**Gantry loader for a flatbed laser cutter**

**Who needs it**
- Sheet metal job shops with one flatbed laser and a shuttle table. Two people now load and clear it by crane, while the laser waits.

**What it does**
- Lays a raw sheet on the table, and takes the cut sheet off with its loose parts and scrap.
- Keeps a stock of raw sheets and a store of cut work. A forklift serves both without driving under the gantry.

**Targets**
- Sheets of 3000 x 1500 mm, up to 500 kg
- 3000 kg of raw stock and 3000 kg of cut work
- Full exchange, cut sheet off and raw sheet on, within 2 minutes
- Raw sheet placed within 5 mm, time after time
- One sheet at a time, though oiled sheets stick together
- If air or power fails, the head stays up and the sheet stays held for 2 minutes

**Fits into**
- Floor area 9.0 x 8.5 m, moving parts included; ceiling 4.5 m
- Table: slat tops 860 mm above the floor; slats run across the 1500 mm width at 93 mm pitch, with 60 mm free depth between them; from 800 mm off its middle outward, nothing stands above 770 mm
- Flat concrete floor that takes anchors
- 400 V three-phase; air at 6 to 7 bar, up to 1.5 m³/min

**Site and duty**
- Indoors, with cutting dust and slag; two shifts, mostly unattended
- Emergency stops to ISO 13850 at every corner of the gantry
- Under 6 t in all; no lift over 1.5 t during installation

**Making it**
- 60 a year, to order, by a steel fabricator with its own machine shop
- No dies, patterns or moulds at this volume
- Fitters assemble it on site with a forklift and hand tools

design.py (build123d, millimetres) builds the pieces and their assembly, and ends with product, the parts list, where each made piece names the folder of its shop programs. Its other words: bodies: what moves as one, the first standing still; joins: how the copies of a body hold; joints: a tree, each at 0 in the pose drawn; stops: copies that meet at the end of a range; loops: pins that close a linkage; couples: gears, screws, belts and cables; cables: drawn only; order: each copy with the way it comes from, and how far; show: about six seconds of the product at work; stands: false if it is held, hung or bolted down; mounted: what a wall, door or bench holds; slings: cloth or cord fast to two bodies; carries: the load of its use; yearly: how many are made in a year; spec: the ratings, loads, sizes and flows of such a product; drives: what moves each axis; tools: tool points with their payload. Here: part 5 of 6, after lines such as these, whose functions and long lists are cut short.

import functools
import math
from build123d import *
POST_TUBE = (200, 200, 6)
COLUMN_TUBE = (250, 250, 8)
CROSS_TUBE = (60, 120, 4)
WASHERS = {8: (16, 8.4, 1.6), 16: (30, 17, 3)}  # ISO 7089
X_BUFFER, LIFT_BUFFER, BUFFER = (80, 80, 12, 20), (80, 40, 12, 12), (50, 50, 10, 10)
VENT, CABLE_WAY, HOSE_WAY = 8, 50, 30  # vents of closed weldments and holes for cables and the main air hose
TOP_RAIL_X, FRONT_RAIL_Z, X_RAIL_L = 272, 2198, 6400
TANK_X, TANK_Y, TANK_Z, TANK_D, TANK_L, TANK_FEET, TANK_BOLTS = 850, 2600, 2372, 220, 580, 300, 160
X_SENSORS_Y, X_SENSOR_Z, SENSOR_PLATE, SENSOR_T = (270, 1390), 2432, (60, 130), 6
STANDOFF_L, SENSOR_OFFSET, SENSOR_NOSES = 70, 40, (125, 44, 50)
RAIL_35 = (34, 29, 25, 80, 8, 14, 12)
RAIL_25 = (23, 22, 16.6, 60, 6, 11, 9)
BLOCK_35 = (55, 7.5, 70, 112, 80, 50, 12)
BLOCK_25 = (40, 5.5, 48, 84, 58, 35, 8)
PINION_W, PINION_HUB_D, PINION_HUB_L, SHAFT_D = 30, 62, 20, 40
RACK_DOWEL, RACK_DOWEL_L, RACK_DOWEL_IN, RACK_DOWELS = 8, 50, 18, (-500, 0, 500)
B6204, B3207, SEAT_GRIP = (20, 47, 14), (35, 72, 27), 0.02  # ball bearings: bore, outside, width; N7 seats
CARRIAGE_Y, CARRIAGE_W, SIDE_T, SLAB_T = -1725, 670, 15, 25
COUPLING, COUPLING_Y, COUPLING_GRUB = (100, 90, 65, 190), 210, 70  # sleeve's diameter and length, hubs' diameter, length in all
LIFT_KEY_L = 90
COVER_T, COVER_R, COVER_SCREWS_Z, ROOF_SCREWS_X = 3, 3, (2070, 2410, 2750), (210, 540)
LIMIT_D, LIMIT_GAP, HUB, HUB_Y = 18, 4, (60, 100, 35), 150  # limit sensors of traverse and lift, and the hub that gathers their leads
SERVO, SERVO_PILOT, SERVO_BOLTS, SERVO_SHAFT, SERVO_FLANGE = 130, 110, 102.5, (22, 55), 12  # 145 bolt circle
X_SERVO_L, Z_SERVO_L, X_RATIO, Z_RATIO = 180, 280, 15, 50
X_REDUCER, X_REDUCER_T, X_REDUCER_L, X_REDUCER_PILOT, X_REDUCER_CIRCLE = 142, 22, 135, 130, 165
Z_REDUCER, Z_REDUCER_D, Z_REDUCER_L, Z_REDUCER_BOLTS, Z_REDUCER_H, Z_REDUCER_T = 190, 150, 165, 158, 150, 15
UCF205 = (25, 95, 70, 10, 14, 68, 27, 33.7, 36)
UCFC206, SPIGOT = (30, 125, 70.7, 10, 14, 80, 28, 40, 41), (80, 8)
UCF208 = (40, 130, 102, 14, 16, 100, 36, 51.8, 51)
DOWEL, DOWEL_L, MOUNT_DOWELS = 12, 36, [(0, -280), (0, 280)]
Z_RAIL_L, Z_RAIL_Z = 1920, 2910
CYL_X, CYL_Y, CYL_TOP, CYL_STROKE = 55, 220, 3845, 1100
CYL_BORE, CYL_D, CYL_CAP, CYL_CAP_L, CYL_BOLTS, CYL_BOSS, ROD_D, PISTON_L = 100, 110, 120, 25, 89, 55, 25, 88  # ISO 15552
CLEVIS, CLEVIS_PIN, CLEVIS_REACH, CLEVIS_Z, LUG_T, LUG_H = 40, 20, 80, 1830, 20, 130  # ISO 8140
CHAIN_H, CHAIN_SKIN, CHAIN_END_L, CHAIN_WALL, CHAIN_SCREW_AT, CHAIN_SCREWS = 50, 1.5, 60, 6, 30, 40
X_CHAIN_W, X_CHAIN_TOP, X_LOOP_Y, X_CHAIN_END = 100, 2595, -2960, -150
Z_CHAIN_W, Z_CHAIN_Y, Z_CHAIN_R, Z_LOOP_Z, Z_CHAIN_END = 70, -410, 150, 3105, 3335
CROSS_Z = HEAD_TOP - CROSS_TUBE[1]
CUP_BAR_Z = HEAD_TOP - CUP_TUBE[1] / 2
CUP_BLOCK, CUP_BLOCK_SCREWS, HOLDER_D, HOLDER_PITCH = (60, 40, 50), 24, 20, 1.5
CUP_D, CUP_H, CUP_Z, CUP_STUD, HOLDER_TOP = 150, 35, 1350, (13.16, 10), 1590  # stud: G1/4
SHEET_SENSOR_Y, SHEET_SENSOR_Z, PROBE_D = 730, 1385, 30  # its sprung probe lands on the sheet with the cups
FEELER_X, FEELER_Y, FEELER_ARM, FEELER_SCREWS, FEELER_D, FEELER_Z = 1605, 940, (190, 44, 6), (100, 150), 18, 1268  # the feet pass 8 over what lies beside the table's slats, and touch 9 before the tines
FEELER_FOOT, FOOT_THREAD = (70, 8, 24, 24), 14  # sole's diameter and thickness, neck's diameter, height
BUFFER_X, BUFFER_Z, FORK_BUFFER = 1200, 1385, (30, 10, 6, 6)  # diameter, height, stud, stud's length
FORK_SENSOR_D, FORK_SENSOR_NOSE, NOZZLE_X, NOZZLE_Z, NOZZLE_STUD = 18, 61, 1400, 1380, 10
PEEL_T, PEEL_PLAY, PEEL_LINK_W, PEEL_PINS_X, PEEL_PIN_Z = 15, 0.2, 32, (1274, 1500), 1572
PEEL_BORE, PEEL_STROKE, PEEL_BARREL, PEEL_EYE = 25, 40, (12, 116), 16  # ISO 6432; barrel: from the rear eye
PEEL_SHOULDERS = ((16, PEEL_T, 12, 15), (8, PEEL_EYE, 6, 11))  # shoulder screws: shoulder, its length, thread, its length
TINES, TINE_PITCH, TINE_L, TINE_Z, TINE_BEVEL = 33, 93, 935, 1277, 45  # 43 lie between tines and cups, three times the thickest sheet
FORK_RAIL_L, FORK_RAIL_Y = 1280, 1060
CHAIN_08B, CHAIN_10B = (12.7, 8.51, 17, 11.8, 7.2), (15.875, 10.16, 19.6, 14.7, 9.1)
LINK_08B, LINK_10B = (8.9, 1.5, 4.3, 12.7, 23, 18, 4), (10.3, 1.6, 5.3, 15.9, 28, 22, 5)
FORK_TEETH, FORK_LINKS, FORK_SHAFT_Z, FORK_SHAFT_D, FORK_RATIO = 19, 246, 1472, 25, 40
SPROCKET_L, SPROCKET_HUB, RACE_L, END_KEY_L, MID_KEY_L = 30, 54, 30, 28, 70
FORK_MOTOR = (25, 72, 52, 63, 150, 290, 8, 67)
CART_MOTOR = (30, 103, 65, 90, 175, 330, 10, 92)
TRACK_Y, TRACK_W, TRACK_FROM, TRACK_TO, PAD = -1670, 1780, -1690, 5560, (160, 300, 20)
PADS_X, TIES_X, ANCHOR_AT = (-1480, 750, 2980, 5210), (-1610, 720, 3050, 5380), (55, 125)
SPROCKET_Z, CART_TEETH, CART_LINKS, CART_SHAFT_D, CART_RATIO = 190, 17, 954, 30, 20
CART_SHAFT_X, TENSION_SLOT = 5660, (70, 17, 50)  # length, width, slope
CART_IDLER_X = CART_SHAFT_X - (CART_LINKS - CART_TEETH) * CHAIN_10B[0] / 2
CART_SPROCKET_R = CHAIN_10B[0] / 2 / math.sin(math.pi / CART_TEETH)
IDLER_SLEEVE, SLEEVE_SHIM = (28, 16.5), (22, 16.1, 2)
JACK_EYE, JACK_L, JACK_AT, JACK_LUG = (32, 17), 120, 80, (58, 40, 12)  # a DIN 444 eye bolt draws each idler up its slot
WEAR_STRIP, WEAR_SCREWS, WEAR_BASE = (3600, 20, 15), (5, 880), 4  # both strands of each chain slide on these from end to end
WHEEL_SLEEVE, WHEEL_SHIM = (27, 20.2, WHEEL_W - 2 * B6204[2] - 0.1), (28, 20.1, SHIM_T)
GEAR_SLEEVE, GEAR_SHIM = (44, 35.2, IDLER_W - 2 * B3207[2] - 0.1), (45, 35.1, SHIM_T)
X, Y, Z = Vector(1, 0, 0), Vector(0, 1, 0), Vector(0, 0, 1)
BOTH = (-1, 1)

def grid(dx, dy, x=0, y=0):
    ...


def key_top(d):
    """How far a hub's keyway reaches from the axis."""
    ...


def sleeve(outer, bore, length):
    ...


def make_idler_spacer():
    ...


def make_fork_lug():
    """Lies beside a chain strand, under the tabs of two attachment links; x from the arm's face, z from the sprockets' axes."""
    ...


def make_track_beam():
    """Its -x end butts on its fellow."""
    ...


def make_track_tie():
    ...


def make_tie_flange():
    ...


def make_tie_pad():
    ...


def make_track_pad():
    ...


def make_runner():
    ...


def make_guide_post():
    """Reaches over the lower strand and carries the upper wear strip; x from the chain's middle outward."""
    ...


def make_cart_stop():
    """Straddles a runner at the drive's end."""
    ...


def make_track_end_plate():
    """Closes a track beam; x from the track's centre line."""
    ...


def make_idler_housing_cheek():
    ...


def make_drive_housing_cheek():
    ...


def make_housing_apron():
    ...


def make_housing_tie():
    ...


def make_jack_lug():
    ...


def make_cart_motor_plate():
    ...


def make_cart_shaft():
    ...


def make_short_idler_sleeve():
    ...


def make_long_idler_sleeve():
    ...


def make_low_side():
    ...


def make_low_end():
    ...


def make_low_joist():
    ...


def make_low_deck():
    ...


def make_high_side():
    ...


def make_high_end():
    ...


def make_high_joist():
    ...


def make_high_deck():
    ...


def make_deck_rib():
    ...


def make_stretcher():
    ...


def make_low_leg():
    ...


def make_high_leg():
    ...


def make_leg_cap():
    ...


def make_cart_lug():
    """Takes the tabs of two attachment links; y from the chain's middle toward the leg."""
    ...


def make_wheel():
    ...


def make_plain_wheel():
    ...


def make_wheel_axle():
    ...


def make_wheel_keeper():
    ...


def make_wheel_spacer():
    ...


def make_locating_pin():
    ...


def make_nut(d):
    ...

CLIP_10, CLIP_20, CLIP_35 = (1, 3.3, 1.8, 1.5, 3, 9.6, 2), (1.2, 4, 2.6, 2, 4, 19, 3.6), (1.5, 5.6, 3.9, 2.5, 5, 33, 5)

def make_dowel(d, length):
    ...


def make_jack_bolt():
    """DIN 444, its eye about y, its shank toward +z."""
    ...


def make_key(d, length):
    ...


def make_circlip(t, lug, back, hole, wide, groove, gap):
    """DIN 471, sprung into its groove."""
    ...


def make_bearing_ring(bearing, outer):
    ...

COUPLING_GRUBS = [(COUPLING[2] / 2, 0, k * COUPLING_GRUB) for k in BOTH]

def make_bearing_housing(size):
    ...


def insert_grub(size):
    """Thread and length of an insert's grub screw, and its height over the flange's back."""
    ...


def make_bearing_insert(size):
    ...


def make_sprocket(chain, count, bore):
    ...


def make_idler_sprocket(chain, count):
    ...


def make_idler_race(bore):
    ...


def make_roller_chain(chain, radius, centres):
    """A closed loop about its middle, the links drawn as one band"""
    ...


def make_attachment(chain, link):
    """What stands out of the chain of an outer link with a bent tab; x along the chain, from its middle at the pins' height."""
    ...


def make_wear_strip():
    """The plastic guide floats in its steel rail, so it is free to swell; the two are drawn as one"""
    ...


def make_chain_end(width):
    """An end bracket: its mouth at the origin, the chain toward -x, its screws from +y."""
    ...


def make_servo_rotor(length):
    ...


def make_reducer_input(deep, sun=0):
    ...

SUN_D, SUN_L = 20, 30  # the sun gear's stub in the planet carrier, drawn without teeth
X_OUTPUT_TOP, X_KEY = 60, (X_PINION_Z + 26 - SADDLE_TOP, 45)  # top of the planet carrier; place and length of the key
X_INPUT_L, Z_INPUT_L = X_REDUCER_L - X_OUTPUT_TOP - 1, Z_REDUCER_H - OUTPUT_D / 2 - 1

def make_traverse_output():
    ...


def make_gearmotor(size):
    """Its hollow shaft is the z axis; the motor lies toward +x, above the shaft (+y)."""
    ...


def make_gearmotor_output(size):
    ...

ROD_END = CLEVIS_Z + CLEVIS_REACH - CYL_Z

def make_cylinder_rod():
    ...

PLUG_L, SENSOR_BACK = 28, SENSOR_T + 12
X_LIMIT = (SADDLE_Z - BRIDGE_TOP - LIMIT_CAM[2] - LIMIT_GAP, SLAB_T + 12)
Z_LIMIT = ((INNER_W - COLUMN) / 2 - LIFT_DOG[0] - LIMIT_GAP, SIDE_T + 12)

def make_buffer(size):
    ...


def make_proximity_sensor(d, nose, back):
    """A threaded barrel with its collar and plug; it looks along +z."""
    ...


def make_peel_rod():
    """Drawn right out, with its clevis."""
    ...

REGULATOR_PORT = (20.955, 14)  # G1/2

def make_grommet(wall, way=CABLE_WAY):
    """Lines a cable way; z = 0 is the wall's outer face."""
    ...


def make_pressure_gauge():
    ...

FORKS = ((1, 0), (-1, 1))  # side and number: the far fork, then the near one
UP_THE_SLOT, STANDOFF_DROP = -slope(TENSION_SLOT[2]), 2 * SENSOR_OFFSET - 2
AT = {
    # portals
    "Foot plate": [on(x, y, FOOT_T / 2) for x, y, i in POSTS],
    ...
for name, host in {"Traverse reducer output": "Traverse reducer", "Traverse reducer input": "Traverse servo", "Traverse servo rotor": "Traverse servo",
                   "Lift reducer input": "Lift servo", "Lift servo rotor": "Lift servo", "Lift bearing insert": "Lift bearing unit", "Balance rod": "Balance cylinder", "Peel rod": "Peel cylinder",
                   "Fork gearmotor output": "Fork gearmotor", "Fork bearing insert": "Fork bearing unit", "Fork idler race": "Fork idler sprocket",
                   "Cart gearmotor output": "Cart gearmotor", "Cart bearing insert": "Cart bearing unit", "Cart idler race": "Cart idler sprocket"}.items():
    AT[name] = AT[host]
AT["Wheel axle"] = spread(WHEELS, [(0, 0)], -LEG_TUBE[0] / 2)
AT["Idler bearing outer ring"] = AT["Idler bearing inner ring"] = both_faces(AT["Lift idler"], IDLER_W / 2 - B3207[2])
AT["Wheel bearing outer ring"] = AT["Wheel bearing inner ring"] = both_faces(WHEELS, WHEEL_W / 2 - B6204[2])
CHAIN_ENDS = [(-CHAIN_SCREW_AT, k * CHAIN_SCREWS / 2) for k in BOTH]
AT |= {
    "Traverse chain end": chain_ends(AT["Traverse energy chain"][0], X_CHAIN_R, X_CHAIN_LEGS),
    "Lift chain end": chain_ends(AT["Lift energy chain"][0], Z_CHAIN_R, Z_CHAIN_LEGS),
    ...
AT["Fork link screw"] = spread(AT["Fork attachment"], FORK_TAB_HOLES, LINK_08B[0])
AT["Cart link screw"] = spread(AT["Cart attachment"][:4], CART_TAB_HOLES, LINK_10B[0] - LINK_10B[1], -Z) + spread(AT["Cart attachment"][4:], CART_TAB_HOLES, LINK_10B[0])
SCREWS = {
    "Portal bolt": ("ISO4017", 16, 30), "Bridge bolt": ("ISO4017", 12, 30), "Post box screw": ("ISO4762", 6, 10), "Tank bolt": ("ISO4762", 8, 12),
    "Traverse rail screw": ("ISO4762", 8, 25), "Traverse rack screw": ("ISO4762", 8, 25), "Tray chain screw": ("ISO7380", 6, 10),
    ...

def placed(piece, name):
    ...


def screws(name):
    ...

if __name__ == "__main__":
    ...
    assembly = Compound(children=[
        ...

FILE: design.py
        *placed(make_fork_lug(), "Fork lug"),  # Fork lug
        *placed(make_track_beam(), "Track beam"),  # Track beam
        *placed(make_track_tie(), "Track tie"),  # Track tie
        *placed(make_tie_flange(), "Tie flange"),  # Tie flange
        *placed(make_tie_pad(), "Tie pad"),  # Tie pad
        *placed(make_track_pad(), "Track pad"),  # Track pad
        *placed(make_runner(), "Runner"),  # Runner
        *placed(make_guide_post(), "Guide post"),  # Guide post
        *placed(make_wear_strip(), "Wear strip"),  # Wear strip
        *placed(make_cart_stop(), "Cart stop"),  # Cart stop
        *placed(make_track_end_plate(), "Track end plate"),  # Track end plate
        *placed(make_idler_housing_cheek(), "Idler housing cheek"),  # Idler housing cheek
        *placed(make_drive_housing_cheek(), "Drive housing cheek"),  # Drive housing cheek
        *placed(make_housing_apron(), "Housing apron"),  # Housing apron
        *placed(make_housing_tie(), "Housing tie"),  # Housing tie
        *placed(make_jack_lug(), "Jack lug"),  # Jack lug
        *placed(make_jack_bolt(), "Jack bolt"),  # Jack bolt
        *placed(make_cart_motor_plate(), "Cart motor plate"),  # Cart motor plate
        *placed(make_gearmotor(CART_MOTOR), "Cart gearmotor"),  # Cart gearmotor
        *placed(make_cart_shaft(), "Cart shaft"),  # Cart shaft
        *placed(make_bearing_housing(UCFC206), "Cart bearing unit"),  # Cart bearing unit
        *placed(make_sprocket(CHAIN_10B, CART_TEETH, CART_SHAFT_D), "Cart sprocket"),  # Cart sprocket
        *placed(make_idler_sprocket(CHAIN_10B, CART_TEETH), "Cart idler sprocket"),  # Cart idler sprocket
        *placed(make_roller_chain(CHAIN_10B, CART_SPROCKET_R, CART_SHAFT_X - CART_IDLER_X), "Cart chain"),  # Cart chain
        *placed(make_buffer(BUFFER), "Cart buffer"),  # Cart buffer
        *placed(make_low_side(), "Low side"),  # Low side
        *placed(make_low_end(), "Low end"),  # Low end
        *placed(make_low_joist(), "Low joist"),  # Low joist
        *placed(make_low_deck(), "Low deck"),  # Low deck
        *placed(make_low_leg(), "Low leg"),  # Low leg
        *placed(make_locating_pin(), "Locating pin"),  # Locating pin
        *placed(make_high_side(), "High side"),  # High side
        *placed(make_high_end(), "High end"),  # High end
        *placed(make_high_joist(), "High joist"),  # High joist
        *placed(make_high_deck(), "High deck"),  # High deck
        *placed(make_deck_rib(), "Deck rib"),  # Deck rib
        *placed(make_high_leg(), "High leg"),  # High leg
        *placed(make_stretcher(), "Stretcher"),  # Stretcher
        *placed(make_leg_cap(), "Leg cap"),  # Leg cap
        *placed(make_cart_lug(), "Cart lug"),  # Cart lug
        *placed(make_wheel(), "Wheel"),  # Wheel
        *placed(make_plain_wheel(), "Plain wheel"),  # Plain wheel
        *placed(make_traverse_output(), "Traverse reducer output"),  # Traverse reducer output
        *placed(make_reducer_input(X_INPUT_L, SUN_L), "Traverse reducer input"),  # Traverse reducer input
        *placed(make_servo_rotor(X_SERVO_L), "Traverse servo rotor"),  # Traverse servo rotor
        *placed(make_reducer_input(Z_INPUT_L), "Lift reducer input"),  # Lift reducer input
        *placed(make_servo_rotor(Z_SERVO_L), "Lift servo rotor"),  # Lift servo rotor
        *placed(make_bearing_insert(UCF208), "Lift bearing insert"),  # Lift bearing insert
        *placed(make_cylinder_rod(), "Balance rod"),  # Balance rod
        *placed(make_peel_rod(), "Peel rod"),  # Peel rod
        *placed(make_gearmotor_output(FORK_MOTOR), "Fork gearmotor output"),  # Fork gearmotor output
        *placed(make_bearing_insert(UCF205), "Fork bearing insert"),  # Fork bearing insert
        *placed(make_idler_race(12), "Fork idler race"),  # Fork idler race
        *placed(make_gearmotor_output(CART_MOTOR), "Cart gearmotor output"),  # Cart gearmotor output
        *placed(make_bearing_insert(UCFC206), "Cart bearing insert"),  # Cart bearing insert
        *placed(make_idler_race(16), "Cart idler race"),  # Cart idler race
        *placed(make_wheel_axle(), "Wheel axle"),  # Wheel axle
        *placed(make_wheel_keeper(), "Wheel keeper"),  # Wheel keeper
        *placed(make_bearing_ring(B3207, True), "Idler bearing outer ring"),  # Idler bearing outer ring
        *placed(make_bearing_ring(B3207, False), "Idler bearing inner ring"),  # Idler bearing inner ring
        *placed(make_bearing_ring(B6204, True), "Wheel bearing outer ring"),  # Wheel bearing outer ring
        *placed(make_bearing_ring(B6204, False), "Wheel bearing inner ring"),  # Wheel bearing inner ring
        *placed(make_chain_end(X_CHAIN_W), "Traverse chain end"),  # Traverse chain end
        *placed(make_chain_end(Z_CHAIN_W), "Lift chain end"),  # Lift chain end
        *placed(make_attachment(CHAIN_08B, LINK_08B), "Fork attachment"),  # Fork attachment
        *placed(make_attachment(CHAIN_10B, LINK_10B), "Cart attachment"),  # Cart attachment
        *placed(make_idler_spacer(), "Idler spacer"),  # Idler spacer
        *placed(make_wheel_spacer(), "Wheel spacer"),  # Wheel spacer
        *placed(sleeve(*GEAR_SHIM), "Idler shim"),  # Idler shim
        *placed(sleeve(*WHEEL_SHIM), "Wheel shim"),  # Wheel shim
        *placed(make_circlip(*CLIP_35), "Idler circlip"),  # Idler circlip
        *placed(make_circlip(*CLIP_20), "Wheel circlip"),  # Wheel circlip
        *placed(make_circlip(*CLIP_20), "Clevis circlip"),  # Clevis circlip
        *placed(make_circlip(*CLIP_10), "Peel circlip"),  # Peel circlip
        *placed(make_short_idler_sleeve(), "Short idler sleeve"),  # Short idler sleeve
        *placed(make_long_idler_sleeve(), "Long idler sleeve"),  # Long idler sleeve
        *placed(sleeve(*SLEEVE_SHIM), "Sleeve shim"),  # Sleeve shim
        *placed(make_nut(16), "Jack nut"),  # Jack nut
        *placed(make_key(SHAFT_D, X_KEY[1]), "Pinion key"),  # Pinion key
        *placed(make_key(SHAFT_D, LIFT_KEY_L), "Lift shaft key"),  # Lift shaft key
        *placed(make_key(SHAFT_D, LIFT_KEY_L), "Lift reducer key"),  # Lift reducer key
        *placed(make_key(FORK_SHAFT_D, END_KEY_L), "Sprocket key"),  # Sprocket key
        *placed(make_key(FORK_SHAFT_D, MID_KEY_L), "Gearmotor key"),  # Gearmotor key
        *placed(make_buffer(X_BUFFER), "Traverse buffer"),  # Traverse buffer
        *placed(make_proximity_sensor(30, SENSOR_NOSES[0], SENSOR_BACK), "Traverse sensor"),  # Traverse sensor
        *placed(make_proximity_sensor(30, SENSOR_NOSES[2], SENSOR_BACK), "Height sensor"),  # Height sensor
        *placed(make_proximity_sensor(30, SENSOR_NOSES[1], SENSOR_BACK), "Station sensor"),  # Station sensor
        *placed(make_pressure_gauge(), "Pressure gauge"),  # Pressure gauge
        *placed(make_grommet(POST_TUBE[2]), "Arm grommet"),  # Arm grommet
        *placed(make_grommet(SIDE_T), "Side grommet"),  # Side grommet
        *placed(make_grommet(SIDE_T, HOSE_WAY), "Hose grommet"),  # Hose grommet
        *placed(make_grommet(COVER_T), "Roof grommet"),  # Roof grommet
        *placed(make_grommet(COLUMN_TUBE[2]), "Column grommet"),  # Column grommet
        *placed(make_dowel(DOWEL, DOWEL_L), "Head dowel"),  # Head dowel
        *placed(make_dowel(RACK_DOWEL, RACK_DOWEL_L), "Rack dowel"),  # Rack dowel
        *screws("Portal bolt"),  # Portal bolt
        *screws("Bridge bolt"),  # Bridge bolt
        *screws("Post box screw"),  # Post box screw
        *screws("Stop rod bolt"),  # Stop rod bolt
        *screws("Tank bolt"),  # Tank bolt
        *screws("Traverse rail screw"),  # Traverse rail screw
        *screws("Traverse rack screw"),  # Traverse rack screw
        *screws("Tray chain screw"),  # Tray chain screw
        *screws("Traverse block screw"),  # Traverse block screw
        *screws("Lift block screw"),  # Lift block screw
        *screws("Traverse reducer screw"),  # Traverse reducer screw
        *screws("Servo screw"),  # Servo screw
        *screws("Lift reducer screw"),  # Lift reducer screw
        *screws("Lift bearing bolt"),  # Lift bearing bolt
        *screws("Lift bearing grub"),  # Lift bearing grub
        *screws("Pinion grub"),  # Pinion grub
        *screws("Coupling grub"),  # Coupling grub
        *screws("Hub screw"),  # Hub screw
        *screws("Cylinder screw"),  # Cylinder screw
        *screws("Cover screw"),  # Cover screw
        *screws("Regulator screw"),  # Regulator screw
        *placed(make_nut(6), "Regulator nut"),  # Regulator nut
        *screws("Lubricator screw"),  # Lubricator screw
        *screws("Angle screw"),  # Angle screw
        *screws("Carriage chain screw"),  # Carriage chain screw
        *screws("Mast chain screw"),  # Mast chain screw
        *screws("Column chain screw"),  # Column chain screw
        *screws("Lift rail screw"),  # Lift rail screw
        *screws("Lift rack screw"),  # Lift rack screw
        *placed(sleeve(*WASHERS[16]), "Head washer"),  # Head washer
        *screws("Head bolt"),  # Head bolt
        *screws("Shelf screw"),  # Shelf screw
        *screws("Cup block screw"),  # Cup block screw
        *screws("Peel block screw"),  # Peel block screw
        *screws("Feeler screw"),  # Feeler screw
        *screws("Fork motor screw"),  # Fork motor screw
        *screws("Fork bearing bolt"),  # Fork bearing bolt
        *screws("Fork bearing grub"),  # Fork bearing grub
        *screws("Fork sprocket grub"),  # Fork sprocket grub
        *screws("Fork block screw"),  # Fork block screw
        *placed(sleeve(*WASHERS[8]), "Hanger washer"),  # Hanger washer
        *screws("Hanger screw"),  # Hanger screw
        *screws("Fork idler bolt"),  # Fork idler bolt
        *screws("Fork rail screw"),  # Fork rail screw
        *screws("Fork lug screw"),  # Fork lug screw
        *screws("Dog screw"),  # Dog screw
        *screws("Tie screw"),  # Tie screw
        *screws("Wear strip screw"),  # Wear strip screw
        *screws("Cart motor screw"),  # Cart motor screw
        *screws("Cart bearing bolt"),  # Cart bearing bolt
        *screws("Cart bearing grub"),  # Cart bearing grub
        *screws("Cart sprocket grub"),  # Cart sprocket grub
        *screws("Cart idler bolt"),  # Cart idler bolt
        *placed(make_nut(16), "Cart idler nut"),  # Cart idler nut
        *screws("Pin screw"),  # Pin screw
        *screws("Fork link screw"),  # Fork link screw
        *screws("Cart link screw"),  # Cart link screw
    ])


# ======== The product

WHITE, BLUE = "#e6e6e4 paint", "#1d3bb8 paint"
S235, S355, DC01, C45, GEAR_STEEL = "mild steel S235", "structural steel S355", "steel DC01", "steel C45", "alloy steel 42CrMo4"


def made(material, finish, names):
    return {name: {"folder": name.lower().replace(" ", "_"), "material": material, "finish": finish} for name in names.split(", ")}


def bought(what, material, finish, grams, threads=(), **more):
    return {"bought": what, "material": material, "finish": finish, "grams": grams, **({"threads": list(threads)} if threads else {}), **more}


def thread(d, spots, length, way=-Z, male=False, pitch=None):
    pitch = pitch or {6: 1, 8: 1.25, 10: 1.5, 12: 1.75, 16: 2, 20: 1.5}[d]
    return [{"male": male, "d": d, "pitch": pitch, "from": list(spot), "to": list(Vector(spot) + way * length)} for spot in spots]


def level(spots, z):
    return [(x, y, z) for x, y in spots]


def guide(rail, size, what, length, per_metre, block_grams, names):
    what = f"profile rail and carriage {what}, standard, {length} long"
    return {names[0]: bought(what, "bearing steel", "blackened steel", round(per_metre * length)),
            names[1]: bought(what, "bearing steel", "ground steel", block_grams, thread(rail[4], level(grid(size[5], size[5]), size[0]), size[6]))}


def bearing_unit(name, size, what, finish, grams):
    d, _, z = insert_grub(size)
    return {f"{name} bearing unit": bought(what, "cast iron", finish, grams[0]),
            f"{name} bearing insert": bought(what, "bearing steel", "bright steel", grams[1], thread(d, [(0, size[7] / 2, z)], (size[7] - size[0]) / 2, -Y))}


def gearmotor(name, size, what, grams):
    threads = [t for side in BOTH for t in thread(size[6], level(grid(size[7], size[7]), side * size[2]), 18, Z * -side)]
    return {f"{name} gearmotor": bought(what, "aluminium and steel", "#2a2c2e paint", grams[0], threads), f"{name} gearmotor output": bought(what, "steel", "bright steel", grams[1])}


def unit(what, material, finish, parts):
    return {name: bought(what, material, finish, *data) for name, data in parts.items()}


def energy_chain(name, width, grams):
    what, screws = f"closed energy chain {CHAIN_H} x {width} with end brackets and steel thread inserts", thread(6, [(back, CHAIN_H / 2, k) for back, k in CHAIN_ENDS], CHAIN_WALL, -Y)
    return {f"{name} energy chain": bought(what, "PA6", "black plastic", grams), f"{name} chain end": bought(what, "PA6-GF30", "black plastic", 120, screws)}


def shoulder_screw(d, length, size, thread_length):
    return bought(f"socket shoulder screw {d} x {length}, M{size}", "steel", "blackened steel", round(0.0062 * d * d * (length + 2.1 * d)), thread(size, [(0, 0, -length - PEEL_PLAY)], thread_length - PEEL_PLAY, male=True))


def stud(size):
    return thread(size[2], [(0, 0, 0)], size[3], male=True)


SERVO_HOLES, HOLDER_SEAT = grid(SERVO_BOLTS, SERVO_BOLTS), CUP_BAR_Z - CUP_BLOCK[2] / 2
SPROCKET_GRUB = [(SPROCKET_HUB / 2, 0, SPROCKET_L / 2)]
PIECES = {
    **made(S235, WHITE, "Foot plate, Post, Long gusset, Short gusset, Post cap, Cap brace, Outer gusset, Portal beam, Beam lid, Beam flange, Flange rib, Bridge seat, Seat gusset, "
           "Middle foot, Middle post, Middle arm, Knee plate, Knee web, Knee gusset, Raking strut, Bridge lid, Bridge pad, Rail strip, Rack strip, Stop base, Stop block, Stop plate, "
           "Tray bracket, Tank arm, Sensor standoff, Sensor plate, Track beam, Track tie, Track pad, Track end plate, Idler housing cheek, Drive housing cheek, Housing apron, "
           "Housing tie, Cart motor plate, Low side, Low end, Low joist, Low deck, Low leg, High side, High end, High joist, High deck, Deck rib, High leg, Stretcher, Leg cap, Cart lug, "
           "Limit cam, Tie flange, Tie pad, Guide post, Cart stop, Jack lug, Wheel keeper"),
    **made(S355, WHITE, "Bridge tube, Runner"),
    **made(DC01, WHITE, "Chain tray"),
    **made(S235, BLUE, "Upright plate, Saddle plate, Block stop, Near side plate, Far side plate, Idler cheek, Bearing cheek, Cylinder shelf, Side ledge, Sensor flag, Column lid, "
           "Column flange, Column gusset, Column strip, Rack seat, Balance lug, Chain arm, Chain arm lid, Chain tab, Head plate, Spine, Cross beam, Bearing pad, Cross beam lid, Inner beam, "
           "Side beam, Side stub, Cup bar stub, Outrigger, Cup bar, Peel bracket, Stripper bar, Stripper lid, Stripper comb, Far guide plate, Near guide plate, Valve shelf, Fork motor plate, Idler hanger, "
           "Fork bar lid, Arm lid, Arm gusset, Fork dog, Lift dog, Block pad, Peel anchor, Arm riser, Idler keeper"),
    **made(S355, BLUE, "Column tube, Chain mast, Fork bar, Tine, Far fork arm, Near fork arm"),
    **made(DC01, BLUE, "Front cover, Carriage roof"),
    **made(S235, "zinc steel", "Chain angle, Feeler arm, Peel lever, Peel link, Peel carrier, Idler spacer, Wheel spacer, Short idler sleeve, Long idler sleeve"),
    **made(GEAR_STEEL, "blackened steel", "Pinion, Lift pinion, Lift idler"),
    **made(C45, "blackened steel", "Idler axle, Wheel axle, Wheel, Plain wheel, Locating pin, Fork lug, Stop rod"),
    **made(C45, "ground steel", "Lift shaft, Reducer stub, Fork shaft, Cart shaft"),
    **made("aluminium 6061-T6", "aluminium", "Cup block"),
    **made("aluminium 6061-T6", BLUE, "Feeler foot"),
    **{name: {"bought": f"{standard} M{d}x{length}"} for name, (standard, d, length) in SCREWS.items()},
    "Holder nut": {"bought": "ISO4035 M20x1.5"}, "Regulator nut": {"bought": "ISO4032 M6"}, "Cart idler nut": {"bought": "ISO4032 M16"}, "Jack nut": {"bought": "ISO4032 M16"},
    "Head washer": {"bought": "ISO7089 M16"}, "Hanger washer": {"bought": "ISO7089 M8"},
    "Head dowel": {"bought": f"ISO2338 {DOWEL}x{DOWEL_L}"}, "Rack dowel": {"bought": f"ISO2338 {RACK_DOWEL}x{RACK_DOWEL_L}"},
    "Jack bolt": bought(f"eye bolt DIN 444 B M16 x {JACK_L}", "steel", "zinc steel", 240, thread(16, [(0, 0, JACK_L)], JACK_L - JACK_EYE[0], male=True)),
    **{name: bought(f"pack of shim washers DIN 988 {size[1]:.0f} x {size[0]}, {size[2]} thick", "steel", "bright steel", grams)
       for name, size, grams in (("Idler shim", GEAR_SHIM, 7), ("Wheel shim", WHEEL_SHIM, 3.5), ("Sleeve shim", SLEEVE_SHIM, 3))},
    **unit("deep groove ball bearing 6204-2RS", "bearing steel", "bright steel", {"Wheel bearing outer ring": (75,), "Wheel bearing inner ring": (31,)}),
    **unit("double row angular contact ball bearing 3207-2RS", "bearing steel", "bright steel", {"Idler bearing outer ring": (290,), "Idler bearing inner ring": (150,)}),
    **guide(RAIL_35, BLOCK_35, 35, X_RAIL_L, 6.3, 1450, ("Traverse rail", "Traverse block")),
    **guide(RAIL_35, BLOCK_35, 35, Z_RAIL_L, 6.3, 1450, ("Lift rail", "Lift block")),
    **guide(RAIL_25, BLOCK_25, 25, FORK_RAIL_L, 3.2, 510, ("Fork rail", "Fork block")),
    "Traverse rack": bought("hardened rack, module 3, 29 x 29, three lengths of 2000 butted", "steel C45", "blackened steel", 34000),
    "Lift rack": bought("hardened rack, module 4, 39 x 39 x 1250", "steel C45", "blackened steel", 13000),
    "Shaft coupling": bought("all-steel gear coupling, keyed bores 40, 1200 N m", "steel", "blackened steel", 5200, thread(8, COUPLING_GRUBS, COUPLING[2] / 2 - key_top(SHAFT_D), -X)),
    **unit("AC servo motor 400 V 1.5 kW, 7.2 N m, 130 frame, absolute encoder, PTC thermal protector, 24 V spring brake 13.7 N m", "aluminium and steel", "black paint", {"Traverse servo": (6100,), "Traverse servo rotor": (2100,)}),
    **unit("AC servo motor 400 V 3 kW, 14.3 N m, 130 frame, absolute encoder, PTC thermal protector, 24 V spring brake 18 N m", "aluminium and steel", "black paint", {"Lift servo": (10500,), "Lift servo rotor": (4500,)}),
    **unit(f"planetary reducer {X_RATIO}:1, {X_REDUCER} frame, sealed", "steel", "#8c9094 paint", {"Traverse reducer output": (3600,), "Traverse reducer input": (500,),
           "Traverse reducer": (9500, thread(8, level(SERVO_HOLES, X_REDUCER_L), 16))}),
    **unit(f"right-angle planetary reducer {Z_RATIO}:1, 40 hollow shaft, 1100 N m peak, sealed", "steel", "#8c9094 paint", {"Lift reducer output": (2600,), "Lift reducer input": (900,),
           "Lift reducer": (24000, thread(8, level(SERVO_HOLES, Z_REDUCER_H), 16))}),
    **gearmotor("Fork", FORK_MOTOR, f"worm gear motor 400 V 0.75 kW with brake, encoder and thermal protector, size 63, {FORK_RATIO}:1, 25 hollow shaft", (17500, 1800)),
    **gearmotor("Cart", CART_MOTOR, f"worm gear motor 400 V 1.5 kW with brake, encoder and thermal protector, size 90, {CART_RATIO}:1, 30 hollow shaft", (33000, 4000)),
    **bearing_unit("Lift", UCF208, "four-bolt flange bearing, 40 bore, sealed, 130 square", "#3c4440 paint", (1600, 280)),
    **bearing_unit("Fork", UCF205, "four-bolt flange bearing, 25 bore, sealed, 95 square", "#3c4440 paint", (745, 86)),
    **bearing_unit("Cart", UCFC206, "four-bolt flange bearing, 30 bore, sealed, 125 round", "#55585a paint", (1150, 140)),
    "Fork sprocket": bought(f"sprocket 08B-1, {FORK_TEETH} teeth, hub {SPROCKET_HUB}, keyed bore 25", "steel C45", "blackened steel", 480, thread(6, SPROCKET_GRUB, SPROCKET_HUB / 2 - key_top(FORK_SHAFT_D), -X)),
    "Cart sprocket": bought(f"sprocket 10B-1, {CART_TEETH} teeth, hub {SPROCKET_HUB}, keyed bore 30", "steel C45", "blackened steel", 580, thread(6, SPROCKET_GRUB, SPROCKET_HUB / 2 - key_top(CART_SHAFT_D), -X)),
    **unit(f"idler sprocket 08B-1, {FORK_TEETH} teeth, with ball bearing", "steel", "blackened steel", {"Fork idler sprocket": (270,), "Fork idler race": (110,)}),
    **unit(f"idler sprocket 10B-1, {CART_TEETH} teeth, with ball bearing", "steel", "blackened steel", {"Cart idler sprocket": (390,), "Cart idler race": (100,)}),
    "Fork chain": bought(f"roller chain 08B-1, simplex, {FORK_LINKS} pitches", "steel", "blackened steel", 2150),
    "Cart chain": bought(f"roller chain 10B-1, simplex, {CART_LINKS} pitches", "steel", "blackened steel", 14300),
    "Fork attachment": bought("bent attachment A2 for chain 08B-1", "steel", "blackened steel", 4), "Cart attachment": bought("bent attachment A2 for chain 10B-1", "steel", "blackened steel", 6),
    "Wear strip": bought(f"chain guide for 10B-1, PE-UHMW in a steel C-rail, {WEAR_STRIP[0]} long", "PE and steel", "#2a2c2e plastic", 2600),
    "Pinion key": bought("parallel key DIN 6885 A 12 x 8 x 45", "steel", "bright steel", 32),
    **{name: bought(f"parallel key DIN 6885 A 12 x 8 x {LIFT_KEY_L}", "steel", "bright steel", 66) for name in ("Lift shaft key", "Lift reducer key")},
    "Sprocket key": bought("parallel key DIN 6885 A 8 x 7 x 28", "steel", "bright steel", 12), "Gearmotor key": bought("parallel key DIN 6885 A 8 x 7 x 70", "steel", "bright steel", 30),
    "Idler circlip": bought("shaft circlip DIN 471 35 x 1.5, groove 33 x 1.6", "spring steel", "blackened spring steel", 4),
    "Peel circlip": bought("shaft circlip DIN 471 10 x 1, groove 9.6 x 1.1", "spring steel", "blackened spring steel", 0.35),
    **{name: bought("shaft circlip DIN 471 20 x 1.2, groove 19 x 1.3", "spring steel", "blackened spring steel", 1.3) for name in ("Wheel circlip", "Clevis circlip")},
    "Balance cylinder": bought(f"ISO air cylinder 100 x {CYL_STROKE}, extended rod", "aluminium", "#4a4a4c paint", 10200, thread(10, level(grid(CYL_BOLTS, CYL_BOLTS), 0), 18, Z)),
    "Balance rod": bought(f"ISO air cylinder 100 x {CYL_STROKE}, extended rod", "steel", "chrome", 8300, thread(20, [(0, 0, ROD_END)], 30, male=True)),
    "Rod clevis": bought("rod clevis ISO 8140 M20x1.5", "steel", "zinc steel", 680, thread(20, [(0, 0, CLEVIS_REACH)], 34)),
    "Clevis pin": bought("clevis pin 20 x 45 with circlip groove", "steel", "zinc steel", 130),
    "Balance regulator": bought("precision relieving air regulator with filter, G1/2, on a branch block with one unregulated outlet", "aluminium", "#c8cacc paint", 900, thread(REGULATOR_PORT[0], [(0, 0, 0)], REGULATOR_PORT[1], Z, pitch=1.814) + thread(10, [(0, -26, 145)], 9, Y, pitch=1)),
    "Pressure gauge": bought("pressure gauge 50, 0 to 10 bar, M10x1", "plastic and brass", "#2f9a3a plastic", 80, thread(10, [(0, 0, 0)], 8, male=True, pitch=1)),
    "Air receiver": bought("air receiver 18 litres, 10 bar, with check and safety valves", "steel", WHITE, 9000, thread(8, level(grid(TANK_BOLTS, TANK_FEET), 10), 10)),
    **energy_chain("Traverse", X_CHAIN_W, 7300), **energy_chain("Lift", Z_CHAIN_W, 1500),
    "Peel cylinder": bought(f"air cylinder ISO 6432, {PEEL_BORE} x {PEEL_STROKE}, with rear eye and ISO 8140 rod clevis", "stainless steel", "polished steel", 190),
    "Peel rod": bought(f"air cylinder ISO 6432, {PEEL_BORE} x {PEEL_STROKE}, with rear eye and ISO 8140 rod clevis", "steel", "chrome", 190),
    "Peel clevis pin": bought("clevis pin 10 x 24 with circlip groove", "steel", "zinc steel", 19),
    **{name: shoulder_screw(*size) for name, size in zip(("Peel pivot", "Peel eye pin"), PEEL_SHOULDERS)},
    **{f"{name} grommet": bought(f"open cable grommet for a {way} hole in a {wall} wall", "rubber EPDM", "black rubber", 6)
       for name, way, wall in (("Arm", CABLE_WAY, POST_TUBE[2]), ("Side", CABLE_WAY, SIDE_T), ("Hose", HOSE_WAY, SIDE_T), ("Roof", CABLE_WAY, COVER_T), ("Column", CABLE_WAY, COLUMN_TUBE[2]))},
    "Air nozzle": bought("flat air nozzle 40 wide, M8 stud", "aluminium", "aluminium", 30, thread(8, [(0, 0, 0)], NOZZLE_STUD, male=True)),
    "Lubricator": bought("battery grease lubricator 500 ml on its bracket", "PA6", "#9a9c9e plastic", 1100),
    "Fork sensor": bought("inductive sensor M18, 24 V, long barrel", "brass", "nickel", 110, thread(FORK_SENSOR_D, [(0, 0, 0)], CROSS_TUBE[0] + 2, male=True, pitch=1)),
    **{name: bought(f"cellular polyurethane buffer {size[0]} x {size[1]}, M{size[2]} stud, {joules} J", "rubber PU", "black rubber", grams, stud(size))
       for name, size, joules, grams in (("Traverse buffer", X_BUFFER, 700, 400), ("Lift buffer", LIFT_BUFFER, 350, 280), ("Cart buffer", BUFFER, 170, 120))},
    "Fork buffer": bought("rubber buffer 30 x 10, M6 stud", "rubber NR", "black rubber", 20, stud(FORK_BUFFER)),
    "Traverse sensor": bought("inductive sensor M30, 24 V, long barrel", "brass", "#a8b820 plastic", 260, thread(30, [(0, 0, 0)], SENSOR_T + 12, male=True, pitch=1.5)),
    "Station sensor": bought("inductive sensor M30, 24 V, 22 mm range", "brass", "nickel", 170, thread(30, [(0, 0, 0)], SENSOR_T + 12, male=True, pitch=1.5)),
    "Height sensor": bought("laser distance sensor M30, 24 V, 0.2 to 3 m, to 1 mm", "brass", "nickel", 190, thread(30, [(0, 0, 0)], SENSOR_BACK, male=True, pitch=1.5)),
    **{name: bought(f"inductive safety sensor M18, 24 V, 8 mm range, {sum(size) + PLUG_L:.0f} long", "brass", "nickel", grams, thread(LIMIT_D, [(0, 0, 0)], size[1], male=True, pitch=1))
       for name, size, grams in (("Overtravel sensor", X_LIMIT, 90), ("Lift sensor", Z_LIMIT, 120))},
    "Sensor hub": bought("safety input hub with four M12 ports, 24 V, IP67", "PA6", "#d8b818 plastic", 250),
    "Cup holder": bought("sprung cup holder M20x1.5, 40 stroke, with ball swivel, 50 N/mm cushion spring and self-closing valve, G1/4", "steel", "zinc steel", 480,
                         thread(20, [(0, 0, HOLDER_SEAT - CUP_Z - CUP_H)], 70, Z, True) + thread(CUP_STUD[0], [(0, 0, 0)], CUP_STUD[1] + 2, Z, pitch=1.337)),
    "Vacuum cup": bought(f"suction plate {CUP_D} mm, nitrile on aluminium, G1/4 male", "rubber NBR", "black rubber", 430, thread(CUP_STUD[0], [(0, 0, CUP_H)], CUP_STUD[1], Z, True, 1.337)),
    "Sheet sensor": bought("double sheet sensor 24 V with sprung probe, on its stem, M20x1.5", "steel", "#4a4a48 paint", 1500, thread(20, [(0, 0, HOLDER_SEAT - SHEET_SENSOR_Z)], 68, Z, True)),
    "Feeler switch": bought("sprung plunger limit switch M18x1, 24 V", "steel", "zinc steel", 260,
                            thread(FEELER_D, [(0, 0, 0)], 90, male=True, pitch=1) + thread(8, [(0, 0, FEELER_Z + FEELER_FOOT[3] - CROSS_Z - FEELER_ARM[2])], 10, male=True)),
    "Ejector manifold": bought("manifold of four vacuum ejectors, -85 kPa, with check and blow-off valves, filters and vacuum switches, and two more 24 V valves for cylinder and nozzle", "aluminium", "#55565e paint", 2400),
    "Junction box": bought("junction box with terminals and 24 V fieldbus inputs, IP65", "aluminium", "#8c9094 paint", 1100),
    "Connector box": bought("connector box with four heavy-duty sockets and earth stud, IP65", "steel", "#c8cacc paint", 5200),
    "Stop button station": bought("emergency stop station, two normally closed contacts", "PC", "#d8b818 plastic", 220),
}


def copies(name, *numbers):
    """The copies of a piece: all, or those with these numbers."""
    return [f"{name}-{k}" for k in numbers or range(1, len(AT[name]) + 1)]


def share(name, k, of):
    """Share k, from 0, of the first copies of a piece that are dealt out in equal runs."""
    each = len(AT[name]) // of
    return copies(name)[k * each:(k + 1) * each]


def run(name, k, each):
    return copies(name)[k * each:(k + 1) * each]


def place_of(copy):
    name, _, k = copy.rpartition("-")
    return AT[name][int(k) - 1]


def listed(what):
    """Copies from a list of copies, or from pieces' names with commas between."""
    return [c for name in what.split(", ") for c in copies(name)] if isinstance(what, str) else what


def on_side(what, j):
    """The copies that belong to the near (-1) or the far (1) track beam."""
    return [c for c in listed(what) if j * ((place_of(c) * Pos(X)).position.Y - TRACK_Y) > 0]


def wheel(k):
    """Wheel k, from 0: a plain one and a flanged one in turn."""
    return copies(("Plain wheel", "Wheel")[k % 2], k // 2 + 1)


def joined(what, hosts, how="weld"):
    """Joins each copy to the nearest of the hosts."""
    return [[c, min(listed(hosts), key=lambda h: (place_of(h).position - place_of(c).position).length), how] for c in listed(what)]


def crossed(what, hosts):
    """Welds each copy to every host."""
    return [[c, h, "weld"] for c in listed(what) for h in listed(hosts)]


def put(what, way=None, travel=60):
    """Several copies in one step, from one side."""
    return [{"put": listed(what), **({"from": [round(v, 4) for v in way], "travel": travel} if way else {})}]


def each(what, way, travel=60):
    """Copies that touch each other, one a step."""
    return [step for c in listed(what) for step in put([c], way, travel)]


def own_way(what, way=Z, travel=None):
    """Copies that each come from the side that is way in their own coordinates; a screw comes its own length."""
    sides = {}
    for c in listed(what):
        side = place_of(c) * Pos(way)
        sides.setdefault((c.rpartition("-")[0], *(round(v, 4) + 0 for v in side.position - place_of(c).position)), []).append(c)
    return [step for (name, *side), some in sides.items() for step in put(some, side, travel or SCREWS.get(name, (0, 0, 50))[2] + 3)]


def around(what, *moves):
    """Copies that come along several straight moves, given from their place outward."""
    return [{"put": listed(what), "path": [[round(v, 3) for v in move] for move in moves]}]


def group(name, *steps):
    return [{"group": name, "steps": [step for some in steps for step in some]}]


def fit(name, way=None, travel=60):
    return put([f"@{name}"], way, travel)


def inside(steps):
    return [c for step in steps for c in (inside(step["steps"]) if "group" in step else step["put"]) if not c.startswith("@")]


# ---- Weldments and what is built aside
def post_steps(k):
    return group(f"post {k + 1}", put(run("Foot plate", k, 1)), put(run("Post", k, 1), Z), own_way(run("Long gusset", k, 4) + run("Short gusset", k, 4), X),
                 put(run("Post cap", k, 1), Z), own_way(run("Cap brace", k, 2) + run("Outer gusset", k, 1), X),
                 put(run("Stop button station", k + 1, 1), Y), own_way(run("Post box screw", k + 3, 2))) + fit(f"post {k + 1}", Z if k else None)


def portal_steps(k):
    return group(f"portal {k + 1}", put(run("Portal beam", k, 1)), put(run("Beam lid", k, 2), Z, 220), put(run("Beam flange", k, 2), -Z), put(run("Flange rib", k, 8), Z, 220),
                 put(run("Bridge seat", k, 1), Z), own_way(run("Seat gusset", k, 2), X)) + fit(f"portal {k + 1}", Z)


def bearing_steps(name, rim, k):
    """A wheel or gear with its two bearings, their spacers and shims."""
    rings = list(zip(run(f"{name} bearing outer ring", k, 2), run(f"{name} bearing inner ring", k, 2)))
    sleeves = run(f"{name} spacer", k, 3)
    pressed = [{**own_way([pair[0]], Z, 35)[0], "put": list(pair)} for pair in rings]
    return group(f"{name.lower()} {k + 1}", put(rim), pressed[:1], own_way(sleeves[:1], Z, 45), pressed[1:], own_way(sleeves[1:], Z, 10), own_way(run(f"{name} shim", k, 3)[:2], Z, 10))


def wheel_steps(k):
    return (bearing_steps("Wheel", wheel(k), k) + fit(f"wheel {k + 1}", -Z, 80) + own_way(run("Wheel axle", k, 1), -Z, 95)
            + own_way(run("Wheel shim", k, 3)[2:], Z, 10) + own_way(run("Wheel circlip", k, 1), Z, 10))


def pair_steps(first, second, numbers, way=Z, travel=60):
    """Bought units of two parts, one a step."""
    return [{**own_way(copies(first, k), way, travel)[0], "put": copies(first, k) + copies(second, k)} for k in numbers]


def attached(name, k):
    return share(f"{name} attachment", k, 2) + share(f"{name} link screw", k, 2)


def fork_steps(k):
    name, arm, lugs = ("far fork", "Far fork arm", put(run("Fork lug", 0, 2), Z) + own_way(run("Fork lug screw", 0, 4))) if k == 0 else ("near fork", "Near fork arm", [])
    return group(name, put(run("Fork bar", k, 1)), put(run("Fork bar lid", k, 2), Z, 120), put(run("Tine", k, TINES), -Z), put(run("Arm riser", k, 2), Z), put(arm, Z), put(run("Arm lid", k, 4), Z, 90),
                 put(run("Arm gusset", k, 4), Z, 90), put(run("Fork rail", k, 2), Z), own_way(share("Fork rail screw", k, 2)),
                 put(run("Fork block", k, 4)[::2], Y * FORKS[k][0], 1350), put(run("Fork block", k, 4)[1::2], Y * FORKS[k][0], 1000), lugs)


def cart_steps(k):
    kind = ("Low", "High")[k]
    extras = (put("Locating pin", Z) + own_way("Pin screw", Z, 125)) if k == 0 else (put("Deck rib", Z) + put("Stretcher", -Z, 220))
    links = put(share("Cart attachment", 0, 2), -Z, 20) + own_way(share("Cart link screw", 0, 2)) if k == 0 else []
    return group(f"{kind.lower()} cart", put(copies(f"{kind} side", 1)), put(f"{kind} end", Y), put(f"{kind} joist", Y), put(copies(f"{kind} side", 2), Y), put(f"{kind} deck", Z),
                 put(run("Leg cap", k, 4), -Z), put(f"{kind} leg", -Z), own_way(run("Wheel keeper", k, 4), -Z, 10), extras, put(run("Cart lug", k, 2), -Z, 130), links, *[wheel_steps(4 * k + w) for w in range(4)])


def beam_steps(j):
    """One side of the track: a weldment of its own, which travels apart from the ties."""
    name, (idler_end, drive_end), strips = f"{'far' if j > 0 else 'near'} track beam", on_side("Track end plate", j), on_side("Wear strip", j)
    sensors = put(copies("Sensor standoff")[3:], Z, 130) + put(copies("Sensor plate")[3:], Z, 130) if j > 0 else []
    return group(name, each(on_side("Track beam", j), X), put(on_side("Track pad", j), -Z), put(on_side("Tie pad", j), Y * -j), each(on_side("Runner", j), Z), put(on_side("Guide post, Cart stop", j), Z, 100),
                 put([idler_end], -X), put([drive_end], X), put(on_side("Idler housing cheek", j), -X), put(on_side("Drive housing cheek", j), X), put(on_side("Jack lug", j), Z, 100),
                 put(on_side("Housing apron, Housing tie", j), Z, 300), sensors, *[around([c], Y * j * 25, Z * 150) for c in strips[:2]], own_way(on_side(share("Wear strip screw", 0, 2), j)),
                 each(strips[2:], Z), own_way(on_side(share("Wear strip screw", 1, 2), j))) + fit(name, Y if j > 0 else None)


def tie_steps(k):
    motor = put("Cart motor plate", X) if k == len(TIES_X) - 1 else []
    return group(f"tie {k + 1}", put(run("Track tie", k, 1)), own_way(run("Tie flange", k, 2), -Z), motor) + fit(f"tie {k + 1}", Y, 120)


MIDDLE = group("middle support", put("Middle foot"), put("Middle post", Z), own_way(copies("Long gusset")[16:] + copies("Short gusset")[16:], X), put("Raking strut", X + Z),
               put("Middle arm", Z), put(run("Beam lid", 2, 2), Z, 220), put(run("Bridge seat", 2, 1), Z), own_way(run("Seat gusset", 2, 2), X), put("Knee gusset", -X),
               put(copies("Knee plate", 1), -Y), put("Knee web", Y, 200), put(copies("Knee plate", 2), Y),
               put(listed("Connector box") + copies("Stop button station", 1), Y), own_way(run("Post box screw", 0, 6)), own_way("Arm grommet", Z, 15))

BRIDGE_STEPS = group("bridge", each("Bridge tube", Y), put("Bridge lid", Z, 270), put("Bridge pad", -Z), each(share("Rail strip", 0, 2), Z), each(share("Rail strip", 1, 2), -X), each("Rack strip", Z),
                     put("Stop base, Limit cam", Z), put("Stop block, Stop plate", Z), put("Tray bracket, Tank arm", X), put(run("Sensor standoff", 0, 3), X), put(run("Sensor plate", 0, 3), X, 80), put("Chain tray", Z, 200),
                     put("Traverse rack", Z), own_way("Traverse rack screw"), own_way("Traverse rail"), own_way("Traverse rail screw"),
                     put(copies("Traverse block", 3, 4), -Y, 1900), put(copies("Traverse block", 1, 2), -Y, 1900),
                     put("Stop rod", Z), own_way("Stop rod bolt"), own_way("Traverse buffer", Z, 25), own_way("Traverse sensor, Height sensor", Z, 60), put("Air receiver", Z), own_way("Tank bolt", Z, 75))
COLUMN_STEPS = group("column", put("Column tube"), put("Column lid", Z), put("Column flange", -Z), own_way("Column gusset", X), put("Column strip, Rack seat", X), own_way("Balance lug, Lift dog", X),
                     put("Chain arm", -X), put("Chain arm lid", -X, 90), put("Chain tab", -X), put("Lift rack", X), own_way("Lift rack screw, Rack dowel"), put("Lift rail", X), own_way("Lift rail screw"),
                     put(copies("Lift block", 1, 3), Z, 1850), put(copies("Lift block", 2, 4), Z, 1250), put("Rod clevis", Z, 90), own_way("Clevis pin", -Z, 55), own_way("Clevis circlip", Z, 10), own_way("Column grommet", Z, 15))
CARRIAGE_WELDS = (put("Upright plate") + put("Saddle plate", X) + put("Idler cheek, Bearing cheek", Z) + put("Idler keeper", -Y, 10) + put("Cylinder shelf", -X) + put("Sensor flag, Block stop", -Z) + put("Near side plate", -Y)
                  + put("Far side plate", Y) + put("Side ledge, Chain mast", -Y))
LIFT_DRIVE = (bearing_steps("Idler", copies("Lift idler"), 0) + fit("idler 1", X, 330) + own_way("Idler axle", -Z, 125) + own_way(copies("Idler shim", 3), Z, 12) + own_way("Idler circlip", Z, 12)
              + pair_steps("Lift bearing unit", "Lift bearing insert", [2]) + [step for c in run("Lift bearing bolt", 1, 4) for step in around([c], Y * 70, X * 130, Z * 300)]
              + group("lift shaft", put("Lift shaft"), put(copies("Lift shaft key", 1), X, 20), put("Lift pinion", -Y, 420), own_way(copies("Pinion grub", 2))) + fit("lift shaft", -Y, 900)
              + pair_steps("Lift bearing unit", "Lift bearing insert", [1]) + own_way(run("Lift bearing bolt", 0, 4)) + own_way("Lift bearing grub") + put(copies("Lift shaft key", 2), X, 20))
LIFT_UNITS = (group("reducer stub", put("Reducer stub"), put("Lift reducer key", X, 20), put("Shaft coupling", -Y, 100), own_way(copies("Coupling grub", 2))) + fit("reducer stub", Y, 250) + own_way(copies("Coupling grub", 1))
              + put("Lift reducer, Lift reducer output, Lift reducer input", Y, 170) + own_way("Lift reducer screw") + put("Lift servo, Lift servo rotor", Z, 70) + own_way(run("Servo screw", 1, 4))
              + pair_steps("Balance cylinder", "Balance rod", [1, 2], Z, 950) + around("Cylinder screw", Z * -300, X * -500))
TRAVERSE_DRIVE = (group("traverse drive", put("Traverse reducer, Traverse reducer output, Traverse reducer input"), put("Pinion key", X, 20), put("Pinion", -Z, 60), own_way(copies("Pinion grub", 1)))
                  + fit("traverse drive", Z, 420) + own_way("Traverse reducer screw") + put("Traverse servo, Traverse servo rotor", Z, 70) + own_way(run("Servo screw", 0, 4)))
CARRIAGE_STEPS = group("carriage", CARRIAGE_WELDS, own_way("Lift sensor, Overtravel sensor", Z, 70), own_way("Lift buffer", Z, 20), put("Sensor hub", Z), own_way("Hub screw"),
                       COLUMN_STEPS, fit("column", -X, 480), own_way("Lift block screw"), LIFT_DRIVE, TRAVERSE_DRIVE, own_way("Side grommet, Hose grommet", Z, 22), put("Chain angle", -Y), own_way("Angle screw"))
ROOF_STEPS = group("roof", put("Carriage roof"), own_way("Roof grommet", Z, 15), put("Balance regulator", Z), own_way("Regulator screw"), own_way("Regulator nut", Z, 15), own_way("Pressure gauge", Z, 15))
COVERS = (ROOF_STEPS + fit("roof", Z + X, 60) + put("Front cover", -X) + own_way("Cover screw") + put("Lubricator", Y) + own_way("Lubricator screw")
          + put("Traverse energy chain, Traverse chain end", -Y, 3200) + own_way("Tray chain screw") + put("Lift energy chain, Lift chain end", -Y, 130) + own_way("Carriage chain screw, Mast chain screw, Column chain screw"))
HEAD_WELDS = (put(copies("Spine", 1)) + put(copies("Cross beam", 1), Z) + put(copies("Spine", 2), -Z) + put(copies("Cross beam", 2) + copies("Inner beam") + copies("Cup bar stub"), Z) + put("Outrigger", Z) + put("Cup bar, Head plate, Valve shelf", Z) + put("Peel bracket", -X, 120) + put("Peel anchor", Z)
              + put("Cross beam lid", Z, 140) + own_way("Bearing pad") + put("Stripper bar", -Z) + put("Stripper lid", Z, 100) + put("Stripper comb", -Z, 130) + put("Side stub", Z) + put("Side beam", Z)
              + put("Fork motor plate, Far guide plate, Near guide plate", Z, 160) + put("Block pad", -Z, 20))
FORK_DRIVE = (put("Fork gearmotor, Fork gearmotor output", Z, 200) + own_way("Fork motor screw")
              + group("fork shaft", put("Fork shaft"), put(copies("Gearmotor key", 1), Y, 20)) + fit("fork shaft", -X, 1700)
              + pair_steps("Fork bearing unit", "Fork bearing insert", [1, 2], Z, 180) + [step for k, i in enumerate(BOTH) for step in around(run("Fork bearing bolt", k, 4), X * 50 * i, Y * -400)] + own_way("Fork bearing grub")
              + put(copies("Sprocket key", 1, 2), Y, 20) + own_way("Fork sprocket", -Z, 45) + own_way("Fork sprocket grub"))
PEEL = (put("Peel lever", X, 120) + put("Peel carrier", X, 120) + put("Peel link", -Y, 20) + own_way("Peel pivot", Z, 40) + put("Peel cylinder, Peel rod", Z, 60)
        + own_way("Peel eye pin", Z, 40) + own_way("Peel clevis pin", -Z, 30) + own_way("Peel circlip", Z, 6))
PEEL_CUP = group("peel cup", put(copies("Cup block")[-1:]), put(copies("Cup holder")[-1:], -Z, 120), put(copies("Holder nut")[-1:], Z, 60)) + fit("peel cup", -Y)
GRIPPERS = (PEEL + PEEL_CUP + own_way(copies("Cup block")[:-1], X, 30) + own_way("Cup block screw, Peel block screw", Z, 66)
        + put(copies("Cup holder")[:-1] + listed("Sheet sensor"), -Z, 120) + put(copies("Holder nut")[:-1], Z, 60) + put("Vacuum cup", -Z, 20)
        + own_way("Air nozzle", Z, 15) + own_way("Fork sensor", Z, 100)
        + put("Feeler arm", Z, 20) + own_way("Feeler screw") + put("Feeler switch", Z, 175) + put("Feeler foot", -Z, 20) + own_way("Fork buffer", Z, 15)
        + put("Ejector manifold, Junction box", Z) + own_way("Shelf screw"))
FAR_FORK, NEAR_FORK = fork_steps(0), fork_steps(1)
HEAD_STEPS = group("head", HEAD_WELDS, FORK_DRIVE, GRIPPERS, NEAR_FORK, fit("near fork", -Y, 700), put(run("Fork lug", 1, 2), Y, 160), own_way(run("Fork lug screw", 1, 4)),
                   FAR_FORK, fit("far fork", Y, 700), own_way("Fork block screw"), put("Fork dog", Z, 90), own_way("Dog screw"), put("Idler hanger", -Z, 110), put("Hanger washer", Z, 10), own_way("Hanger screw"),
                   pair_steps("Fork idler sprocket", "Fork idler race", [1, 2]), own_way("Fork idler bolt"), [{"put": [c], "in_place": "opened"} for c in copies("Fork chain")],
                   own_way("Fork attachment, Fork link screw", Z, 40), put("Head dowel", Z, 30))
TRACK_STEPS = group("track", beam_steps(-1), *[tie_steps(k) for k in range(len(TIES_X))], own_way(on_side("Tie screw", -1)), beam_steps(1), own_way(on_side("Tie screw", 1)),
                    own_way("Station sensor", Z, 60), own_way("Cart buffer", Z, 20),
                    put("Cart gearmotor, Cart gearmotor output", -Y), own_way("Cart motor screw"), put("Cart sprocket", X, 170),
                    group("cart shaft", put("Cart shaft"), put(copies("Sprocket key", 3, 4) + copies("Gearmotor key", 2), X, 20)), fit("cart shaft", -Y, 1900),
                    own_way("Cart sprocket grub"), pair_steps("Cart bearing unit", "Cart bearing insert", [1, 2]), own_way("Cart bearing bolt, Cart bearing grub"),
                    *[around(on_side("Jack bolt", j), UP_THE_SLOT * -47, Y * j * -40, X * -200) for j in BOTH],
                    [{"put": copies("Cart idler sprocket", k) + copies("Cart idler race", k), "from": [-1, 0, 0], "travel": 180} for k in (1, 2)],
                    put("Short idler sleeve, Long idler sleeve", -X, 150), put("Sleeve shim", -X, 150), own_way("Cart idler bolt"), own_way("Cart idler nut", Z, 30), own_way("Jack nut", Z, 40))
LOW_CART, HIGH_CART = cart_steps(0), cart_steps(1)
HIGH_LINKS = put(share("Cart attachment", 1, 2), X, 100) + own_way(share("Cart link screw", 1, 2))
ORDER = [*[step for k in range(4) for step in post_steps(k)], *MIDDLE, *fit("middle support", Z), *portal_steps(0), *portal_steps(1), *own_way("Portal bolt"),
         *TRACK_STEPS, *fit("track", Z), *LOW_CART, *fit("low cart", Z), *HIGH_CART, *fit("high cart", Z, 140), *HIGH_LINKS, *[{"put": [c], "in_place": "opened"} for c in copies("Cart chain")],
         *BRIDGE_STEPS, *fit("bridge", Z), *own_way("Bridge bolt"), *CARRIAGE_STEPS, *fit("carriage", Z, 1000), *own_way("Traverse block screw"), *LIFT_UNITS, *COVERS,
         *HEAD_STEPS, *around(["@head"], Z * -300, Y * -CARRIAGE_Y, X * -4000), *put("Head washer", Z, 10), *own_way("Head bolt")]


# ---- What moves as one
TURNING = {
    "traverse pinion": listed("Traverse reducer output, Pinion, Pinion key") + copies("Pinion grub", 1),
    "traverse rotor": listed("Traverse servo rotor, Traverse reducer input"),
    "lift idler": listed("Lift idler, Idler bearing outer ring"),
    "lift shaft": listed("Lift shaft, Lift shaft key, Lift pinion, Shaft coupling, Coupling grub, Reducer stub, Lift reducer key, Lift reducer output, Lift bearing insert, Lift bearing grub") + copies("Pinion grub", 2),
    "lift rotor": listed("Lift servo rotor, Lift reducer input"),
    "fork shaft": listed("Fork shaft, Fork gearmotor output, Fork bearing insert, Fork bearing grub, Fork sprocket, Fork sprocket grub") + copies("Sprocket key", 1, 2) + copies("Gearmotor key", 1),
    "cart shaft": listed("Cart shaft, Cart gearmotor output, Cart bearing insert, Cart bearing grub, Cart sprocket, Cart sprocket grub") + copies("Sprocket key", 3, 4) + copies("Gearmotor key", 2),
    **{f"{name.lower()} idler {k}": copies(f"{name} idler sprocket", k) for name in ("Fork", "Cart") for k in (1, 2)},
    **{f"wheel {k + 1}": wheel(k) + run("Wheel bearing outer ring", k, 2) for k in range(8)},
}
BODIES = {"frame": copies("Foot plate") + copies("Traverse chain end", 2), **TURNING, "peel cylinder": listed("Peel cylinder"), "peel rod": listed("Peel rod, Peel clevis pin, Peel circlip"),
          "peel": listed("Peel lever, Peel eye pin"), "peel link": listed("Peel link"),
          "peel carrier": listed("Peel carrier, Peel block screw") + copies("Peel pivot", 2, 4) + [copies(name)[-1] for name in ("Cup block", "Cup holder", "Holder nut", "Vacuum cup")]}
for body, members in (("far fork", [c for c in inside(FAR_FORK) if not c.startswith("Fork block")] + attached("Fork", 0) + run("Fork dog", 0, 2) + run("Dog screw", 0, 4)),
                      ("near fork", [c for c in inside(NEAR_FORK) if not c.startswith("Fork block")] + run("Fork lug", 1, 2) + run("Fork lug screw", 1, 4) + attached("Fork", 1) + run("Fork dog", 1, 2) + run("Dog screw", 1, 4)),
                      ("head", [c for c in inside(COLUMN_STEPS + HEAD_STEPS) if not c.startswith("Lift block")] + listed("Balance rod, Head washer, Head bolt, Column chain screw") + copies("Lift chain end", 2)),
                      ("carriage", [c for c in inside(CARRIAGE_STEPS + LIFT_UNITS + COVERS) if not c.startswith(("Traverse energy", "Tray"))] + listed("Traverse block, Traverse block screw")),
                      ("low cart", inside(LOW_CART)), ("high cart", inside(HIGH_CART + HIGH_LINKS))):
    taken = {c for some in BODIES.values() for c in some}
    BODIES[body] = [c for c in members if c not in taken]

# MAG fillet welds unless another join is named
JOINS = [
    *joined("Foot plate, Post cap, Cap brace, Outer gusset", "Post"), *joined("Long gusset, Short gusset", "Post, Middle post"), *joined("Long gusset, Short gusset", "Foot plate, Middle foot"),
    *joined("Cap brace, Outer gusset", "Post cap"), *joined("Beam lid, Beam flange, Flange rib, Bridge seat, Seat gusset", "Portal beam, Middle arm"), *joined("Flange rib", "Beam flange"),
    *joined("Seat gusset", "Bridge seat"), *crossed("Middle foot, Middle arm, Knee plate, Knee gusset, Raking strut", "Middle post"), *crossed("Knee plate, Knee gusset", "Middle arm"),
    *crossed("Knee web", "Knee plate"), *crossed("Raking strut", "Middle foot"),
    *crossed(copies("Bridge tube", 1), copies("Bridge tube", 2)), *joined("Bridge lid, Bridge pad, Rail strip, Rack strip, Stop base, Limit cam, Tray bracket, Tank arm", "Bridge tube"),
    *joined("Stop block, Stop plate", "Stop base"), *crossed("Tray bracket", "Chain tray"), *joined(copies("Sensor standoff")[:3], "Bridge tube"), *joined("Sensor plate", "Sensor standoff"),
    *crossed("Saddle plate, Near side plate, Far side plate, Idler cheek, Bearing cheek, Cylinder shelf", "Upright plate"),
    *crossed("Near side plate, Far side plate, Idler cheek, Bearing cheek, Sensor flag, Block stop", "Saddle plate"), *joined("Cylinder shelf", "Near side plate, Far side plate"), *crossed("Side ledge, Chain mast", "Near side plate"),
